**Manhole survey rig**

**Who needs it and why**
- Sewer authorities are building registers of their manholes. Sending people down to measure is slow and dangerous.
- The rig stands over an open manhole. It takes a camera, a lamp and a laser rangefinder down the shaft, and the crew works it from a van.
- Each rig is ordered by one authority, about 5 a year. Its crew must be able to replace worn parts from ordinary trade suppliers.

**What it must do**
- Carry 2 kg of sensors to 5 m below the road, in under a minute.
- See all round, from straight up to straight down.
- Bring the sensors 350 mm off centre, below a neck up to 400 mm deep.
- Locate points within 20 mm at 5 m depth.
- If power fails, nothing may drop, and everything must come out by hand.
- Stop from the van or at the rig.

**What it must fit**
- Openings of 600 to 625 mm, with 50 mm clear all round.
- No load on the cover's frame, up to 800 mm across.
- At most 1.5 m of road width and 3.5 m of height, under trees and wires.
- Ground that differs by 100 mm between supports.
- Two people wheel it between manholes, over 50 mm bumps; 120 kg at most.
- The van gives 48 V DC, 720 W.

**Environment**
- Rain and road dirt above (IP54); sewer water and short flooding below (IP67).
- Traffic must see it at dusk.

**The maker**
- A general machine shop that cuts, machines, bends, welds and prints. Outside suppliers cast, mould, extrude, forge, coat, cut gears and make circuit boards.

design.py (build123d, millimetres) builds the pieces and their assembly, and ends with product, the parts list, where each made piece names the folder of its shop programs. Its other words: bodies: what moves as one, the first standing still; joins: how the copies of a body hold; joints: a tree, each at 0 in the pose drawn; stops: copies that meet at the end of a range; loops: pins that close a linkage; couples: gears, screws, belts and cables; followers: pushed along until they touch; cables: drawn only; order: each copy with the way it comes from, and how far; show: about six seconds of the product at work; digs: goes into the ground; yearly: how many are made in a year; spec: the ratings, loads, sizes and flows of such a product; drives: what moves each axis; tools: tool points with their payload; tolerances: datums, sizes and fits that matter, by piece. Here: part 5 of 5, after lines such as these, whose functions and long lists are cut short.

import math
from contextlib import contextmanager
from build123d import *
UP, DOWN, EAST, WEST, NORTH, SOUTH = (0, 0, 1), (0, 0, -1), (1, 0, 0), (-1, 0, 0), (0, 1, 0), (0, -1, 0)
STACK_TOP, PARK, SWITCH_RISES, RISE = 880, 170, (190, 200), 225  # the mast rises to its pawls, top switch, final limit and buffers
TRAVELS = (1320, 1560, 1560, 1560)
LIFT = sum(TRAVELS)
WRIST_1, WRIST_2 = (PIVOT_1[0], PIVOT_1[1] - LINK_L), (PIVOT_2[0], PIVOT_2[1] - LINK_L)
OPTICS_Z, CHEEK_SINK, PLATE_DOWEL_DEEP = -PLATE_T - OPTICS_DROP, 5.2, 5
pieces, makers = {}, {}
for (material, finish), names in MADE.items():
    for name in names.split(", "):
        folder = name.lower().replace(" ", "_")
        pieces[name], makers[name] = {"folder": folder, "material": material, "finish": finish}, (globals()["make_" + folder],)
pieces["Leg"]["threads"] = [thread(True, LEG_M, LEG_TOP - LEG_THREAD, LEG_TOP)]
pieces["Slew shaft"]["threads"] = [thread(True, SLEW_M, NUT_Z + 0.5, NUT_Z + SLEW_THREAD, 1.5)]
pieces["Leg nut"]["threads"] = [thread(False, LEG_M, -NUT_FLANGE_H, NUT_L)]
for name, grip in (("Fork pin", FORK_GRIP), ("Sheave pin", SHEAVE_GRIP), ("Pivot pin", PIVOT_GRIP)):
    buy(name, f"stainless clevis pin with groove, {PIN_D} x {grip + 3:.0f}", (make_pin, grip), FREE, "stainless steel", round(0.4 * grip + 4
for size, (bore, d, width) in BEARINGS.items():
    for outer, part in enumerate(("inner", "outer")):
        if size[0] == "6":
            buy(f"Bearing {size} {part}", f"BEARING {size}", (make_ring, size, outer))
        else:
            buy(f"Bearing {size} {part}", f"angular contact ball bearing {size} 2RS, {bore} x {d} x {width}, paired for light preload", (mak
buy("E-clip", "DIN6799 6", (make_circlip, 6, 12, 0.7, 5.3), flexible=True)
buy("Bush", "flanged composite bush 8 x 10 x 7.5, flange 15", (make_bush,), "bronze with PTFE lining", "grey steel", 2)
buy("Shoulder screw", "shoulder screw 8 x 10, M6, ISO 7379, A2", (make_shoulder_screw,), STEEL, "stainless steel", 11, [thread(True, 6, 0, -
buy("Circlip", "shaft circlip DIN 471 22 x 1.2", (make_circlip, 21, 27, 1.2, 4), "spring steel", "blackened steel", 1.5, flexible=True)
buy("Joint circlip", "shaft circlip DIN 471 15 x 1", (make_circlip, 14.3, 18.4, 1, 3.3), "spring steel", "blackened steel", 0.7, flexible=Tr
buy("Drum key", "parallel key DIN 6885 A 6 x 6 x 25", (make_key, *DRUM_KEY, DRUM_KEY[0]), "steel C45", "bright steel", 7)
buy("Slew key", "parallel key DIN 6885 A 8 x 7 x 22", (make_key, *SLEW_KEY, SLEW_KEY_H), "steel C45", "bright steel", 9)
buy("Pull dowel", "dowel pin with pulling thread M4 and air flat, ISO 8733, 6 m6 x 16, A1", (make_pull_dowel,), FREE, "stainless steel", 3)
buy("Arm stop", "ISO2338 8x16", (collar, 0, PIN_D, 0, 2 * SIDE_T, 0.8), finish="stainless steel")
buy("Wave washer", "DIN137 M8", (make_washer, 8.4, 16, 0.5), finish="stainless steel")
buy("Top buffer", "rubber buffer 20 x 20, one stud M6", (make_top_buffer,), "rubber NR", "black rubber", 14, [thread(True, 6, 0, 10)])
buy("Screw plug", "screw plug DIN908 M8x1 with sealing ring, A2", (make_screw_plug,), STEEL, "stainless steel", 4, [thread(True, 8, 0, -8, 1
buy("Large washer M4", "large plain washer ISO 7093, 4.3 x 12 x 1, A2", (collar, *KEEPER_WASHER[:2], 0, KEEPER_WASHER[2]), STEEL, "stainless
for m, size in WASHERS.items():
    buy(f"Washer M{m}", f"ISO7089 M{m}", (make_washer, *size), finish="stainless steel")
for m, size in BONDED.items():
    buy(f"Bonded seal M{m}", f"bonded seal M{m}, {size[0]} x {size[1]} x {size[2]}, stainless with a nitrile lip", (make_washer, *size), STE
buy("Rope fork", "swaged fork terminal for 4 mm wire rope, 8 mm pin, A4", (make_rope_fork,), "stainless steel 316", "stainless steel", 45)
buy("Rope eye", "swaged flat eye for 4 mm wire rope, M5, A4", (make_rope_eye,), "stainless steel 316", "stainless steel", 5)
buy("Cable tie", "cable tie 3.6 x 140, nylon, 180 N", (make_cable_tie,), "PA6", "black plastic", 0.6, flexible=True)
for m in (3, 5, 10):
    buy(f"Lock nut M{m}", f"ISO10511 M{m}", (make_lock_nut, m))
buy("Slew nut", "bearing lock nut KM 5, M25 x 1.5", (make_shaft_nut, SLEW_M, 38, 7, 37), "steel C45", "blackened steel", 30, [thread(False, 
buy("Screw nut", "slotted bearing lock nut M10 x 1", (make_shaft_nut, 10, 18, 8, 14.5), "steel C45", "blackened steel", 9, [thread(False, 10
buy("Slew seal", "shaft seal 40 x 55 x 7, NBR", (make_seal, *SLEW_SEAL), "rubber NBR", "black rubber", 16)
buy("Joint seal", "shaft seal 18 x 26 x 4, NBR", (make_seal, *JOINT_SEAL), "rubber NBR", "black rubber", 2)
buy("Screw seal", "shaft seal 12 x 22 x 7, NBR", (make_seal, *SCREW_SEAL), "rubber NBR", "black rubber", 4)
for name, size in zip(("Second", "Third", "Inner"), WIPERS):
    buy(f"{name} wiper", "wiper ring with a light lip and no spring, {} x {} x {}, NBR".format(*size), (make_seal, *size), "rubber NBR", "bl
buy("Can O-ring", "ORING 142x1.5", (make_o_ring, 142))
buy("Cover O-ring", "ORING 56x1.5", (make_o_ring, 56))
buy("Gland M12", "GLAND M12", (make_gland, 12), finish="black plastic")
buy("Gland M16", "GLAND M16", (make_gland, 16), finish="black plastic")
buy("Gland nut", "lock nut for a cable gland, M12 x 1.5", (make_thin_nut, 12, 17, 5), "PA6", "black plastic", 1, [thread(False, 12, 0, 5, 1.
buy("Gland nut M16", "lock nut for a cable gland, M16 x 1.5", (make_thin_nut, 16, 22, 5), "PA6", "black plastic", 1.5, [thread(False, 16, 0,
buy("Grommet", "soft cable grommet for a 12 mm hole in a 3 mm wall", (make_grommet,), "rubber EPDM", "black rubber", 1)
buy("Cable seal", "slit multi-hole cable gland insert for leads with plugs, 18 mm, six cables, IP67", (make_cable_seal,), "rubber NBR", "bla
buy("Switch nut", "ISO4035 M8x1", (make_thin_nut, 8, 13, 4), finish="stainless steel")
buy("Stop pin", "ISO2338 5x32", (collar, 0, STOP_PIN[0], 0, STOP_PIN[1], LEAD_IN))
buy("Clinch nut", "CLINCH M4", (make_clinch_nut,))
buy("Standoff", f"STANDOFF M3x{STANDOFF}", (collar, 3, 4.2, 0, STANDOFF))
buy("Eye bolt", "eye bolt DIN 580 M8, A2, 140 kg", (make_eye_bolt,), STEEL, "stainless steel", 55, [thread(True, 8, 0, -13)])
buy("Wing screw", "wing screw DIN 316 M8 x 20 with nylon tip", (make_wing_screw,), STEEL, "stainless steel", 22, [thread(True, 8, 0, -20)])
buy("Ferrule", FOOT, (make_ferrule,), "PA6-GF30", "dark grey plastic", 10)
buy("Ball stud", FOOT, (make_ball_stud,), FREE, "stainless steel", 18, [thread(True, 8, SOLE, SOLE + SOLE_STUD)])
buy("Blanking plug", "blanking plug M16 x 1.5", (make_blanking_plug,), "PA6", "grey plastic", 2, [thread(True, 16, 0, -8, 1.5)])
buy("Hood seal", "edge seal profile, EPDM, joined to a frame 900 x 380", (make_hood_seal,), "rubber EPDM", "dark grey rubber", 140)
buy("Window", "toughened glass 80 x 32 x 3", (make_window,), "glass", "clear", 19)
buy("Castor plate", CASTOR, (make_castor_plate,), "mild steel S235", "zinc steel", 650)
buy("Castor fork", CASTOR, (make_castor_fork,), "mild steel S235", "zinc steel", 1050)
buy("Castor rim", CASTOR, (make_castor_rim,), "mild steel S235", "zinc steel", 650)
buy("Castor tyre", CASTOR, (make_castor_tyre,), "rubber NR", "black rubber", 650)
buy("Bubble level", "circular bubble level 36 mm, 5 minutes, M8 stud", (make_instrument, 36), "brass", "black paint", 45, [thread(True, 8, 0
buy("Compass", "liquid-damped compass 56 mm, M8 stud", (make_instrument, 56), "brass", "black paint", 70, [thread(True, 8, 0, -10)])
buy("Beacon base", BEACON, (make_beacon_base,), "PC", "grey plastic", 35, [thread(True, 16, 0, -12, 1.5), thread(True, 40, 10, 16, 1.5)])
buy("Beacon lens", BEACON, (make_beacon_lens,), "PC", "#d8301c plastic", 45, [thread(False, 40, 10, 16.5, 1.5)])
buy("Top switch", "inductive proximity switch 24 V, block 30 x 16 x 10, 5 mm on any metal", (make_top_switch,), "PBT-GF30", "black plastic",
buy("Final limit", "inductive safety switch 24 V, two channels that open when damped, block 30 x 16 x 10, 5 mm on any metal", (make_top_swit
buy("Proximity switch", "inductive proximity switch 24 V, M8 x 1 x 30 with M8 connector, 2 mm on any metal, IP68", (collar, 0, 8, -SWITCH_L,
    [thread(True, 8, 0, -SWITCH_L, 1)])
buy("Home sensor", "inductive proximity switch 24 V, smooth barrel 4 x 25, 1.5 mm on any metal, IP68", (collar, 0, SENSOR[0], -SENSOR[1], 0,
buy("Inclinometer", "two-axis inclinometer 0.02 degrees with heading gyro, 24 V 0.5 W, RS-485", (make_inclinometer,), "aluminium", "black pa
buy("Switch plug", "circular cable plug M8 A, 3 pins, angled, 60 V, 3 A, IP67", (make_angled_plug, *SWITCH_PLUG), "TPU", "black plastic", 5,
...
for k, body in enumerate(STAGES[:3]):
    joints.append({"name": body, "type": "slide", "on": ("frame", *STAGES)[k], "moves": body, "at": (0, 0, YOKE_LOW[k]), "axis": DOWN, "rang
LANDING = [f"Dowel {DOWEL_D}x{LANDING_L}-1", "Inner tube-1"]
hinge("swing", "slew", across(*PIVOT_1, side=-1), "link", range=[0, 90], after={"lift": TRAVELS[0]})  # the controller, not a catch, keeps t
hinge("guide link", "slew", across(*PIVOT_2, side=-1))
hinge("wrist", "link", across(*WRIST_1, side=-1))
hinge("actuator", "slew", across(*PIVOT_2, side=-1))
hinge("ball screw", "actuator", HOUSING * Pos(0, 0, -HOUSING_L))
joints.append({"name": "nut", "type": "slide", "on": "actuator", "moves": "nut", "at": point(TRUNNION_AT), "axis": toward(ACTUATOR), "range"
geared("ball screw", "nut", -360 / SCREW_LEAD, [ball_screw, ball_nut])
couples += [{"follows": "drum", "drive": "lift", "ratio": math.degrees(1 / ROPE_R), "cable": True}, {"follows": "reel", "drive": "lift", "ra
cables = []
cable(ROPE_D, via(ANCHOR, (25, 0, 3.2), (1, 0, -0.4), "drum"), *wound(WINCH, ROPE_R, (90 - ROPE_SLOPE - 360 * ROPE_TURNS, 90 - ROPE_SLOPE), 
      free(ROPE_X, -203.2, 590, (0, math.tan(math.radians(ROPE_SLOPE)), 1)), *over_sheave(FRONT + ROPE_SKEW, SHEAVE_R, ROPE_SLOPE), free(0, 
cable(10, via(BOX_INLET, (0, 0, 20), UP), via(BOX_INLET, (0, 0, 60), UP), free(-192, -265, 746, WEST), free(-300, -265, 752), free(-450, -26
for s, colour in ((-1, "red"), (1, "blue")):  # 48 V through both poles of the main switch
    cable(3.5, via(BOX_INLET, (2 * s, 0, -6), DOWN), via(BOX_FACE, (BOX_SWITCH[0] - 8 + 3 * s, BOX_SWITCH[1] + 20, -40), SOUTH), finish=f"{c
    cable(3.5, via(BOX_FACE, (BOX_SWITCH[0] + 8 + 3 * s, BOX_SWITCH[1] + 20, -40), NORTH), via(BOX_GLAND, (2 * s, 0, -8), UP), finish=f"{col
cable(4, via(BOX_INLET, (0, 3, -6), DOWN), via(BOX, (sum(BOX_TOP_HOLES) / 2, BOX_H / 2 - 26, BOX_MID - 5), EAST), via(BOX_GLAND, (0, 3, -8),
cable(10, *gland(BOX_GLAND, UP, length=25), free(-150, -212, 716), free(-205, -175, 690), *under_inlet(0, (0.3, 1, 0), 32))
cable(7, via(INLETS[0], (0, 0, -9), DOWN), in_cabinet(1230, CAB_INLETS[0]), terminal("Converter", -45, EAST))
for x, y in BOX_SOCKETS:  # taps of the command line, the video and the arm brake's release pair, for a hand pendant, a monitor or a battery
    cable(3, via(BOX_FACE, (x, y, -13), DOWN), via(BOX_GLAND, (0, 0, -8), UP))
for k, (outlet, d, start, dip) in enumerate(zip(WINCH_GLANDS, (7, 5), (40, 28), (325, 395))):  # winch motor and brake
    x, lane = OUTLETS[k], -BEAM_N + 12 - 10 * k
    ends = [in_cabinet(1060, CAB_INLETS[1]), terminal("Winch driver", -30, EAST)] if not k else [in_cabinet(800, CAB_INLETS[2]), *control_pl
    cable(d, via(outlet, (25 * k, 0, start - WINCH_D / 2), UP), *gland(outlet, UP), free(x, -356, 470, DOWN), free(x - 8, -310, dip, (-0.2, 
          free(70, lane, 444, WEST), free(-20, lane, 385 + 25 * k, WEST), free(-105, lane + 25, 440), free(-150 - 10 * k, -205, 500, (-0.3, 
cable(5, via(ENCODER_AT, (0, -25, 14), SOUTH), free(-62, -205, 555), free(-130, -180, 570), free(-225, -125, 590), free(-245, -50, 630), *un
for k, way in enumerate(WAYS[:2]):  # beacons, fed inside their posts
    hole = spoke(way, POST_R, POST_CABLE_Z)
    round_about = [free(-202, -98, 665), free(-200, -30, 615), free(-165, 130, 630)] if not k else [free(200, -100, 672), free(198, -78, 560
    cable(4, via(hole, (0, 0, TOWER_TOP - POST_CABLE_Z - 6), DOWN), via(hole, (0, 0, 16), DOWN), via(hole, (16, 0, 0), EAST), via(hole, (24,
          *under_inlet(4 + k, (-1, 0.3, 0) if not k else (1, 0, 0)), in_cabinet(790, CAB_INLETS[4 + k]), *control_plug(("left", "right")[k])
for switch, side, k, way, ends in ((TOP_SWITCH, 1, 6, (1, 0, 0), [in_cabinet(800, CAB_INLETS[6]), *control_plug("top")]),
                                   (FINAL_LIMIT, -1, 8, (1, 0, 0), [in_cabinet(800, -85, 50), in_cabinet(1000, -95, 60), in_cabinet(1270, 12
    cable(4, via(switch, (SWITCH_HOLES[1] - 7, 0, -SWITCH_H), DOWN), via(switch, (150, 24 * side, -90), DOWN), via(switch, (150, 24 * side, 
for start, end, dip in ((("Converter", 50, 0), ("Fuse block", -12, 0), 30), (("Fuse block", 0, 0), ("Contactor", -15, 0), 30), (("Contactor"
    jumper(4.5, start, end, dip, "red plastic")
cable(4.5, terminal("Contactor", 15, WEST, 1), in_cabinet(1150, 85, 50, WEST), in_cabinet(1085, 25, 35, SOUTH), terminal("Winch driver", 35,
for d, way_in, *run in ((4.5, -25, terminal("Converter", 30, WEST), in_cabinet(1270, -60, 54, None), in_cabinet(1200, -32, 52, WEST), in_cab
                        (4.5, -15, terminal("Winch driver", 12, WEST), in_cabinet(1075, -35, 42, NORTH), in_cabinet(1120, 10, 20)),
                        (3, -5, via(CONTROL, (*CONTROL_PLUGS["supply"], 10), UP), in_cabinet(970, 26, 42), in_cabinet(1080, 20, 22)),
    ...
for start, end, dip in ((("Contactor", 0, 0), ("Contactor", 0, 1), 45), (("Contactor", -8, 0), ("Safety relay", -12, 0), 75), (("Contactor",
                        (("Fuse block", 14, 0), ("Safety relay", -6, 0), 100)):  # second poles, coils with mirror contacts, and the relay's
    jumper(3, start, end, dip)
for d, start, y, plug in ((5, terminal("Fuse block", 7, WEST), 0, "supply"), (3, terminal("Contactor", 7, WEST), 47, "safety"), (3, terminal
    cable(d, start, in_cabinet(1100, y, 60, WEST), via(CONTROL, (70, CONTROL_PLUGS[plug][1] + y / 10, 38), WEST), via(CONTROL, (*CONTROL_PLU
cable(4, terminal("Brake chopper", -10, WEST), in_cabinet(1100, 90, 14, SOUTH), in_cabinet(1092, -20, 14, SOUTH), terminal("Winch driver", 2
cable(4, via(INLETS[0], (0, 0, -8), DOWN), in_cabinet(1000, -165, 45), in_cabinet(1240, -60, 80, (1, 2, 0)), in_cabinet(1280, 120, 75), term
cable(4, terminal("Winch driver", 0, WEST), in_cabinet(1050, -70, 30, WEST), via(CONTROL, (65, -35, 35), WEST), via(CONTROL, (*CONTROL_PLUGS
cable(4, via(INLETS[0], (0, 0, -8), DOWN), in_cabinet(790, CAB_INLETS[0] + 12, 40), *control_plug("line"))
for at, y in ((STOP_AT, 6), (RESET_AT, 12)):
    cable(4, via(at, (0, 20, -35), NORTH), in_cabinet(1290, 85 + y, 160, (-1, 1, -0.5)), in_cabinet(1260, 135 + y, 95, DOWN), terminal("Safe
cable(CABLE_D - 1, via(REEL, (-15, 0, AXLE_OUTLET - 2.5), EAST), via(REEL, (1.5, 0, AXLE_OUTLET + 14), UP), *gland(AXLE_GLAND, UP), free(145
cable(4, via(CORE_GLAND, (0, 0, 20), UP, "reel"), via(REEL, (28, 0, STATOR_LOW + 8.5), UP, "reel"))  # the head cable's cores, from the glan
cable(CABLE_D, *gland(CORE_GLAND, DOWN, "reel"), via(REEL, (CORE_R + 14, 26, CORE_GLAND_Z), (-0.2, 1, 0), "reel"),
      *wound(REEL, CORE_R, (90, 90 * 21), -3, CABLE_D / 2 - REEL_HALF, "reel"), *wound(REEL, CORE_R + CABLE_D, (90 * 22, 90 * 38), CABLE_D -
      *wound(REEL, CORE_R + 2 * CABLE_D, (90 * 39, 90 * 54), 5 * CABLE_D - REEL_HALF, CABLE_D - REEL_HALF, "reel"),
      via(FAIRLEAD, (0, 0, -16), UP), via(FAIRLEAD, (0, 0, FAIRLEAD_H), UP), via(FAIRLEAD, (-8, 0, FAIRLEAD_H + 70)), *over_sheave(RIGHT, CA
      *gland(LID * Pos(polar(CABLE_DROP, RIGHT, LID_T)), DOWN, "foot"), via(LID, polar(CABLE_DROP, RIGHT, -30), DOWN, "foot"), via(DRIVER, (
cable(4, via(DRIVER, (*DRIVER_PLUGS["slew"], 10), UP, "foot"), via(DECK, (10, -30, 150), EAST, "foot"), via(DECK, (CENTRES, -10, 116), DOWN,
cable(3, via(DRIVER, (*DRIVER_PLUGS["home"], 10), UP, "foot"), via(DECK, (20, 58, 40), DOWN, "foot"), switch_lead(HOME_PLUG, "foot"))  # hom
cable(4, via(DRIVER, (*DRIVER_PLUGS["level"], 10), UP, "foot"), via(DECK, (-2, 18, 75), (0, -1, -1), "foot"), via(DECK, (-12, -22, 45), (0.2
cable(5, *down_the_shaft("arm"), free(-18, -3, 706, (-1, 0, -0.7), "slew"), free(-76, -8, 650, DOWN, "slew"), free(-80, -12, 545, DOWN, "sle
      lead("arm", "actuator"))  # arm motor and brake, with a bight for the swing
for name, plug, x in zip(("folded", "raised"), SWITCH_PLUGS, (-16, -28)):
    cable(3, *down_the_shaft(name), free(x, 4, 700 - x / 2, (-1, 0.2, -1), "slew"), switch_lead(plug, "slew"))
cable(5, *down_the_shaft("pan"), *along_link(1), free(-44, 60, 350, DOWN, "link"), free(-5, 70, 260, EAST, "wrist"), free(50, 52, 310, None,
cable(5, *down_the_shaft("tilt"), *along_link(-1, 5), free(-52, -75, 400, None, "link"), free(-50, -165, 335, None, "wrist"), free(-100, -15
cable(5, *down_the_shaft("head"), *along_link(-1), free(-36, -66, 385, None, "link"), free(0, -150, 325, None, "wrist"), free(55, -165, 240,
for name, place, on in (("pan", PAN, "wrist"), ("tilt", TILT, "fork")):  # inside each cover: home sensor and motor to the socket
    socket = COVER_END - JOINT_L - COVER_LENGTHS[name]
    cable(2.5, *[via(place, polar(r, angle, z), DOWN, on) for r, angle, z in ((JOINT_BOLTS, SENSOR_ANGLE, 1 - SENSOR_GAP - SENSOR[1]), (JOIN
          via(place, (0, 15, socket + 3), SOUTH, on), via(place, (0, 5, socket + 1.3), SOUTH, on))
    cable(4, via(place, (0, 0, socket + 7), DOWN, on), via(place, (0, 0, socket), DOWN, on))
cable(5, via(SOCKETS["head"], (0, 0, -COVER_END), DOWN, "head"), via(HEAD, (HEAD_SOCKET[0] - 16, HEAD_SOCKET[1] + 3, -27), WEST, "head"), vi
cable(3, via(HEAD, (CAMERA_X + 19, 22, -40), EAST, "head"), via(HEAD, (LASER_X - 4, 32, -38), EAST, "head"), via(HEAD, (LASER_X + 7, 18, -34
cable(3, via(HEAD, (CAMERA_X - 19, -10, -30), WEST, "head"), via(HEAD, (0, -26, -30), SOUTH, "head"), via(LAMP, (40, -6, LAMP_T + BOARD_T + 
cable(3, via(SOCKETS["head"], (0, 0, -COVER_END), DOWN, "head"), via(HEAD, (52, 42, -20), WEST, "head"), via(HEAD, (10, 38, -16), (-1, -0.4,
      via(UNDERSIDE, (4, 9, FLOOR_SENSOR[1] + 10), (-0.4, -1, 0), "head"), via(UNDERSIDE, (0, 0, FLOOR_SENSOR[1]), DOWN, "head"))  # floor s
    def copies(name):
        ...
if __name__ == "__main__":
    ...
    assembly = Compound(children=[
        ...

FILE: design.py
        *copies("Screw M5x60"),  # Screw M5x60
        *copies("Lock nut M5"),  # Lock nut M5
        *copies("Park pawl"),  # Park pawl
        *copies("Wave washer"),  # Wave washer
        *copies("Outer tube"),  # Outer tube
        *copies("Second guide"),  # Second guide
        *copies("Cross plate"),  # Cross plate
        *copies("Outer yoke"),  # Outer yoke
        *copies("Screw M6x45"),  # Screw M6x45
        *copies("Second wiper"),  # Second wiper
        *copies("Second tube"),  # Second tube
        *copies("Third guide"),  # Third guide
        *copies("Second ring"),  # Second ring
        *copies("Second yoke"),  # Second yoke
        *copies("Screw M6x40"),  # Screw M6x40
        *copies("Third wiper"),  # Third wiper
        *copies("Third tube"),  # Third tube
        *copies("Inner guide"),  # Inner guide
        *copies("Third ring"),  # Third ring
        *copies("Inner tube"),  # Inner tube
        *copies("Inner ring"),  # Inner ring
        *copies("Dowel 4x26"),  # Dowel 4x26
        *copies("Third yoke"),  # Third yoke
        *copies("Screw M6x35"),  # Screw M6x35
        *copies("Inner wiper"),  # Inner wiper
        *copies("Mast foot"),  # Mast foot
        *copies("Dowel 4x16"),  # Dowel 4x16
        *copies("Slew housing"),  # Slew housing
        *copies("Screw M6x20"),  # Screw M6x20
        *copies("Bearing 7006 outer"),  # Bearing 7006 outer
        *copies("Bearing 7006 inner"),  # Bearing 7006 inner
        *copies("Slew seal"),  # Slew seal
        *copies("Slew shaft"),  # Slew shaft
        *copies("Slew spacer"),  # Slew spacer
        *copies("Cable seal"),  # Cable seal
        *copies("Shoulder plate"),  # Shoulder plate
        *copies("Screw M5x20"),  # Screw M5x20
        *copies("Stop ring"),  # Stop ring
        *copies("Shoulder screw"),  # Shoulder screw
        *copies("Slew key"),  # Slew key
        *copies("Slew gear"),  # Slew gear
        *copies("Dowel 4x10"),  # Dowel 4x10
        *copies("Slew vane"),  # Slew vane
        *copies("Slew nut"),  # Slew nut
        *copies("Motor deck"),  # Motor deck
        *copies("Deck bush"),  # Deck bush
        *copies("Slew gearhead"),  # Slew gearhead
        *copies("Slew output"),  # Slew output
        *copies("Slew stator"),  # Slew stator
        *copies("Slew rotor"),  # Slew rotor
        *copies("Screw M4x14"),  # Screw M4x14
        *copies("Slew pinion"),  # Slew pinion
        *copies("Set screw M4x4"),  # Set screw M4x4
        *copies("Screw M4x12"),  # Screw M4x12
        *copies("Proximity switch"),  # Proximity switch
        *copies("Switch nut"),  # Switch nut
        *copies("Switch plug"),  # Switch plug
        *copies("Inclinometer"),  # Inclinometer
        *copies("Screw M4x20"),  # Screw M4x20
        *copies("Board bracket"),  # Board bracket
        *copies("Standoff"),  # Standoff
        *copies("Screw M4x8"),  # Screw M4x8
        *copies("Driver board"),  # Driver board
        *copies("Can O-ring"),  # Can O-ring
        *copies("Can"),  # Can
        *copies("Button screw M4x10"),  # Button screw M4x10
        *copies("Can lid"),  # Can lid
        *copies("Eye bolt"),  # Eye bolt
        *copies("Gland M12"),  # Gland M12
        *copies("Rope fork"),  # Rope fork
        *copies("Fork pin"),  # Fork pin
        *copies("E-clip"),  # E-clip
        *copies("Screw M6x30"),  # Screw M6x30
        *copies("Tube cap"),  # Tube cap
        *copies("Button screw M6x50"),  # Button screw M6x50
        *copies("Sheave"),  # Sheave
        *copies("Sheave pin"),  # Sheave pin
        *copies("Top switch"),  # Top switch
        *copies("Screw M3x20"),  # Screw M3x20
        *copies("Washer M3"),  # Washer M3
        *copies("Lock nut M3"),  # Lock nut M3
        *copies("Final limit"),  # Final limit
        *copies("Beacon base"),  # Beacon base
        *copies("Beacon lens"),  # Beacon lens
        *copies("Grommet"),  # Grommet
        *copies("Blanking plug"),  # Blanking plug
        *copies("Shoulder cheek"),  # Shoulder cheek
        *copies("Arm stop"),  # Arm stop
        *copies("Screw M5x16"),  # Screw M5x16
        *copies("Screw housing"),  # Screw housing
        *copies("Ball screw"),  # Ball screw
        *copies("Ball nut"),  # Ball nut
        *copies("Trunnion"),  # Trunnion
        *copies("Bearing cap"),  # Bearing cap
        *copies("Screw seal"),  # Screw seal
        *copies("Bearing 7000 outer"),  # Bearing 7000 outer
        *copies("Bearing 7000 inner"),  # Bearing 7000 inner
        *copies("Screw nut"),  # Screw nut
        *copies("Coupling"),  # Coupling
        *copies("Set screw M4x6"),  # Set screw M4x6
        *copies("Screw M4x16"),  # Screw M4x16
        *copies("Arm stator"),  # Arm stator
        *copies("Arm rotor"),  # Arm rotor
        *copies("Arm brake"),  # Arm brake
        *copies("Screw M5x14"),  # Screw M5x14
        *copies("Screw plug"),  # Screw plug
        *copies("Hanger"),  # Hanger
        *copies("Link tie"),  # Link tie
        *copies("Drive bar"),  # Drive bar
        *copies("Pivot pin"),  # Pivot pin
        *copies("Guide bar"),  # Guide bar
        *copies("Cable tie"),  # Cable tie
        *copies("Joint block"),  # Joint block
        *copies("Bearing 6802 outer"),  # Bearing 6802 outer
        *copies("Bearing 6802 inner"),  # Bearing 6802 inner
        *copies("Joint seal"),  # Joint seal
        *copies("Home sensor"),  # Home sensor
        *copies("Joint shaft"),  # Joint shaft
        *copies("Set screw M4x3"),  # Set screw M4x3
        *copies("Joint circlip"),  # Joint circlip
        *copies("Joint gearhead"),  # Joint gearhead
        *copies("Joint output"),  # Joint output
        *copies("Joint stator"),  # Joint stator
        *copies("Joint rotor"),  # Joint rotor
        *copies("Screw M3x10"),  # Screw M3x10
        *copies("Cover O-ring"),  # Cover O-ring
        *copies("Joint cover"),  # Joint cover
        *copies("Button screw M3x8"),  # Button screw M3x8
        *copies("Lead socket"),  # Lead socket
        *copies("Pull dowel"),  # Pull dowel
        *copies("Wrist plate"),  # Wrist plate
        *copies("Large washer M4"),  # Large washer M4
        *copies("Pilot gasket"),  # Pilot gasket
        *copies("Tilt fork"),  # Tilt fork
        *copies("Tilt gearhead"),  # Tilt gearhead
        *copies("Tilt output"),  # Tilt output
        *copies("Tilt stator"),  # Tilt stator
        *copies("Tilt rotor"),  # Tilt rotor
        *copies("Tilt brake"),  # Tilt brake
        *copies("Tilt cover"),  # Tilt cover
        *copies("Button screw M4x14"),  # Button screw M4x14
        *copies("Sensor plate"),  # Sensor plate
        *copies("Dowel 4x12"),  # Dowel 4x12
        *copies("Head cheek"),  # Head cheek
        *copies("Bonded seal M4"),  # Bonded seal M4
        *copies("Camera"),  # Camera
        *copies("Rangefinder"),  # Rangefinder
        *copies("Bonded seal M3"),  # Bonded seal M3
        *copies("Screw M3x14"),  # Screw M3x14
        *copies("Lamp block"),  # Lamp block
        *copies("Button screw M4x16"),  # Button screw M4x16
        *copies("Lamp board"),  # Lamp board
        *copies("Head gasket"),  # Head gasket
        *copies("Sensor case"),  # Sensor case
        *copies("Floor sensor"),  # Floor sensor
        *copies("Floor sensor nut"),  # Floor sensor nut
        *copies("Window"),  # Window
        *copies("Lead plug"),  # Lead plug
        *copies("Saddle"),  # Saddle
        *copies("Bulkhead"),  # Bulkhead
        *copies("Bearing 6004 outer"),  # Bearing 6004 outer
        *copies("Bearing 6004 inner"),  # Bearing 6004 inner
        *copies("Drum shaft"),  # Drum shaft
        *copies("Drum key"),  # Drum key
        *copies("Winch gearbox"),  # Winch gearbox
        *copies("Winch output"),  # Winch output
        *copies("Winch stator"),  # Winch stator
        *copies("Winch rotor"),  # Winch rotor
        *copies("Winch brake"),  # Winch brake
        *copies("Screw M6x25"),  # Screw M6x25
        *copies("Drum"),  # Drum
        *copies("Rope eye"),  # Rope eye
        *copies("Screw M5x10"),  # Screw M5x10
        *copies("Winch tube"),  # Winch tube
        *copies("Button screw M5x10"),  # Button screw M5x10
        *copies("Bearing end"),  # Bearing end
        *copies("Gland nut"),  # Gland nut
        *copies("Motor end"),  # Motor end
        *copies("Encoder"),  # Encoder
        *copies("Encoder hub"),  # Encoder hub
        *copies("Screw M4x10"),  # Screw M4x10
        *copies("Screw M8x30"),  # Screw M8x30
        *copies("Reel axle"),  # Reel axle
        *copies("Slip ring rotor"),  # Slip ring rotor
        *copies("Slip ring stator"),  # Slip ring stator
        *copies("Spring case"),  # Spring case
        *copies("Spring arbor"),  # Spring arbor
        *copies("Reel hub"),  # Reel hub
        *copies("Reel gasket"),  # Reel gasket
        *copies("Reel core"),  # Reel core
        *copies("Reel disc"),  # Reel disc
        *copies("Button screw M5x25"),  # Button screw M5x25
        *copies("Reel post"),  # Reel post
        *copies("Set screw M6x16"),  # Set screw M6x16
        *copies("Axle plate"),  # Axle plate
        *copies("Button screw M8x16"),  # Button screw M8x16
        *copies("Screw M6x16"),  # Screw M6x16
        *copies("Connection box"),  # Connection box
        *copies("Screw M6x12"),  # Screw M6x12
        *copies("Box gasket"),  # Box gasket
        *copies("Gland M16"),  # Gland M16
        *copies("Umbilical socket"),  # Umbilical socket
        *copies("Umbilical plug"),  # Umbilical plug
        *copies("Box lid"),  # Box lid
        *copies("Socket plate"),  # Socket plate
        *copies("Socket"),  # Socket
        *copies("Socket nut"),  # Socket nut
        *copies("Main switch"),  # Main switch
        *copies("Main contacts"),  # Main contacts
        *copies("Cabinet tray"),  # Cabinet tray
        *copies("Tray corner"),  # Tray corner
        *copies("Clinch nut"),  # Clinch nut
        *copies("Gland nut M16"),  # Gland nut M16
        *copies("Converter"),  # Converter
        *copies("Button screw M4x8"),  # Button screw M4x8
        *copies("Fuse block"),  # Fuse block
        *copies("Contactor"),  # Contactor
        *copies("Safety relay"),  # Safety relay
        *copies("Winch driver"),  # Winch driver
        *copies("Brake chopper"),  # Brake chopper
        *copies("Return block"),  # Return block
        *copies("Control board"),  # Control board
        *copies("Hood seal"),  # Hood seal
        *copies("Hood"),  # Hood
        *copies("Hood side"),  # Hood side
        *copies("Hood strap"),  # Hood strap
        *copies("Rain roof"),  # Rain roof
        *copies("Stop button"),  # Stop button
        *copies("Stop contacts"),  # Stop contacts
        *copies("Reset button"),  # Reset button
        *copies("Reset contacts"),  # Reset contacts
    ])

product = {
    "name": "Manhole survey robot",
    "yearly": 5,
    "pieces": {name: pieces[name] for name in places},
    "bodies": bodies,
    "joins": joins,
    "joints": joints,
    "loops": [{"between": ["guide link", "wrist"], "at": point(across(*WRIST_2)), "axis": NORTH},
              {"between": ["nut", "link"], "at": point(TRUNNION_AT), "axis": NORTH}],
    "couples": couples,
    "followers": [{"joint": body, "between": LANDING, "toward": 1} for body in STAGES[:3]] + followers,
    "stops": [*stops, {"joint": "stage 1", "at": -RISE, "between": [yokes[0], top_buffers[0]]}, {"joint": "stage 1", "at": TRAVELS[0], "between": ["Tube cap-1", buffers[0]]},
              *[{"joint": STAGES[k], "at": 0, "between": [yokes[k], yokes[k - 1]]} for k in (1, 2)], {"joint": "lift", "at": -RISE, "between": LANDING[::-1]},
              *[{"joint": joint, "at": end, "between": [f"{size} ring-1", f"{size} guide-1"]} for size, joint, end in zip(SIZES[1:], ("stage 2", "stage 3", "lift"), (*TRAVELS[1:3], LIFT))]],
    # Lift: 0.64 N m x 90 x 0.7 on a radius of 58 gives 690 N, against 510 N of mast, arm, head and payload; the brake holds 1550 N. The peak is 70 N m of the gearbox's 110.
    # It is parked with the head tilted to look up: the head is then 93 above the wheels' track, and the raised feet are 70.
    # Mast: the lightest stage sinks with 61 N against about 10 N of wipers, and 29 N more in its guides with the arm out.
    # The outstretched arm bends it: the foot shifts 4 at 2.9 m, 18 at 4.4 m and 42 at 6 m of travel, or 15, 24 and 33 for each degree that it leans.
    # In twist it gives 40 N m a radian at full depth. No steady torque acts on it, the slew's two-second ramp winds it up by 0.4 degrees, and the slew's peak leaves the tubes under 190 MPa.
    # Slew: the gearbox's 20 N m, which the spur pair more than doubles, is limited by the current to what the teeth bear. At the peak its key bears 55 MPa, and the stop ring's tooth 52.
    # Pan and tilt: half of what the gearboxes bear.
    "drives": [{"joint": "lift", "by": ["Winch stator-1", "Winch rotor-1"], "rated": 690, "peak": 1200, "speed": 200, "brake": True},
               {"joint": "slew", "by": ["Slew stator-1", "Slew rotor-1"], "rated": 20, "peak": 40, "speed": 30},
               {"joint": "swing", "by": ["Arm stator-1", "Arm rotor-1"], "rated": 40, "peak": 60, "speed": 10, "brake": True},
               {"joint": "pan", "by": ["Joint stator-1", "Joint rotor-1"], "rated": 3, "peak": 6, "speed": 28},
               {"joint": "tilt", "by": ["Tilt stator-1", "Tilt rotor-1"], "rated": 3, "peak": 6, "speed": 8, "brake": True}],
    "tools": [{"on": "Sensor plate-1", "at": point(HEAD, (0, 0, OPTICS_Z)), "payload_kg": 2}],
    "digs": [name for body, names in bodies.items() if body.startswith(("stage", "foot", "slew", "link", "guide", "actuator", "ball", "nut", "wrist", "pan", "fork", "tilt", "head")) for name in names],  # all that goes down the shaft

    # Supply: 48 V 16 A, isolated, from the van, through the umbilical (2 x 2.5 mm2), its plug and the main switch, to the fused converter, which gives 30 A of 24 V; the peak asks 26 A.
    # There is no mains on the rig. Nine of the plug's ten signal contacts are used: four for the van's stop button, two each for commands and video, and their ground.
    # Rail 1, always on, behind the block's 7.5 A (1 mm2) and the board's 2 A fuse: control board, encoder, top switch, two beacons; through reel and head cable the driver board's logic,
    # five switches, inclinometer, camera, laser, floor sensor and lamp. The safety relay and the final limit have the block's 2 A fuse.
    # Rail 2, behind the 25 A fuse (4 mm2) and one pole of both contactors: the winch driver (motor cable, 12 A, 22 A peak), and beside it the chopper, which burns the 70 W that lowering gives back.
    # Rail 3, through the other pole of both contactors and a 4 A fuse: the winch brake (brake cable, 0.5 A) and, through reel and head cable, four stepper drivers (slew and arm 1.5 A, pan and
    # tilt 1.2 A a phase, 1.8 A of the rail in all) and the brakes of arm (0.4 A) and tilt (0.2 A, only while it tilts, and never while the winch runs).
    # The leads of arm, pan and tilt each carry the motor and its brake or home sensor; the tilt's carries both on its eight pins, since the brake shares the sensor's 0 V.
    # 0 V: the converter's minus goes to the return block, and from there a core each to winch driver, control board, safety relay and both contactors' coils.
    # The stop buttons on the rig and in the van, and the final limit, open the safety relay and with it both contactors: rails 2 and 3 fall, and all three brakes close.
    # Both controllers sense rail 3, drop their moves and home the steppers anew; only the reset button closes the contactors again.
    # The controller ends the lift's travel by the absolute encoder and the top switch, and stops it on a slack rope by the driver's current monitor.
    # It lowers only with the head level, when the floor sensor looks down, or with the laser looking down: it creeps from 400 above an obstacle, and stops at 60 or when the readings fail.
    # The inclinometer on the foot reads the mast's lean and twist, averaged over its sway; the survey is corrected by them, and by the shift that goes with that lean at that depth.
    # The steppers are tracked by counting. Each point is approached from the same side, so that the seals' drag holds the gears' play shut, and the home edges are read again after each station.
    # The slew's vane tells the way home; within 5 degrees of a stop it tells the wrong one, so the search turns back after 190 degrees of steps without an edge.
    # The pan has no stop, and its vane reads alike at both ends: beyond 90 degrees the driver board keeps the side in its EEPROM, and homing first turns 90 degrees back, so the leads cannot be wound up.
    # Without power, a battery on the pendant's socket opens the arm brake through a pair of its own, so that the arm sinks, and the mast is wound up at the winch motor's hexagon.
    # The sinking arm drives its motor, which feeds rail 3; a suppressor diode on the driver board clamps that rail, and so brakes the arm.
    # Commands and video run on two twisted pairs from the head, over both boards and the slip ring, to the van; camera and laser have their own addresses on the command pair.
    "cables": cables,
    # Each joint block is screwed to its two wrist plates, or into its fork, in the drill jig; the pull dowels' holes are drilled and reamed through both, and the set is numbered.
    "tolerances": {"together": [["Joint block", "Wrist plate"], ["Joint block", "Tilt fork"]]},
    "order": order,
    "show": [{"light": True, "seconds": 0.3}, {"move": {"slew": -45, "pan": 45, "tilt": 45}, "seconds": 1.2}, {"move": {"lift": 1500, "slew": 0, "pan": 0, "tilt": 0}, "seconds": 2},
             {"move": {"swing": 90}, "seconds": 1}, {"move": {"slew": 150, "pan": -90, "tilt": -60}, "seconds": 2}],
    "spec": {"grams": 105000,
             "volts": 48, "watts": 720, "ip": 54,  # that of the stand; can, pan, tilt and head are sealed to IP67
             "loads": [{"on": "Eye bolt-1", "newtons": 765, "way": UP}, {"joint": "drum", "newton_metres": 44}]},  # one and a half times the lifted weight
}
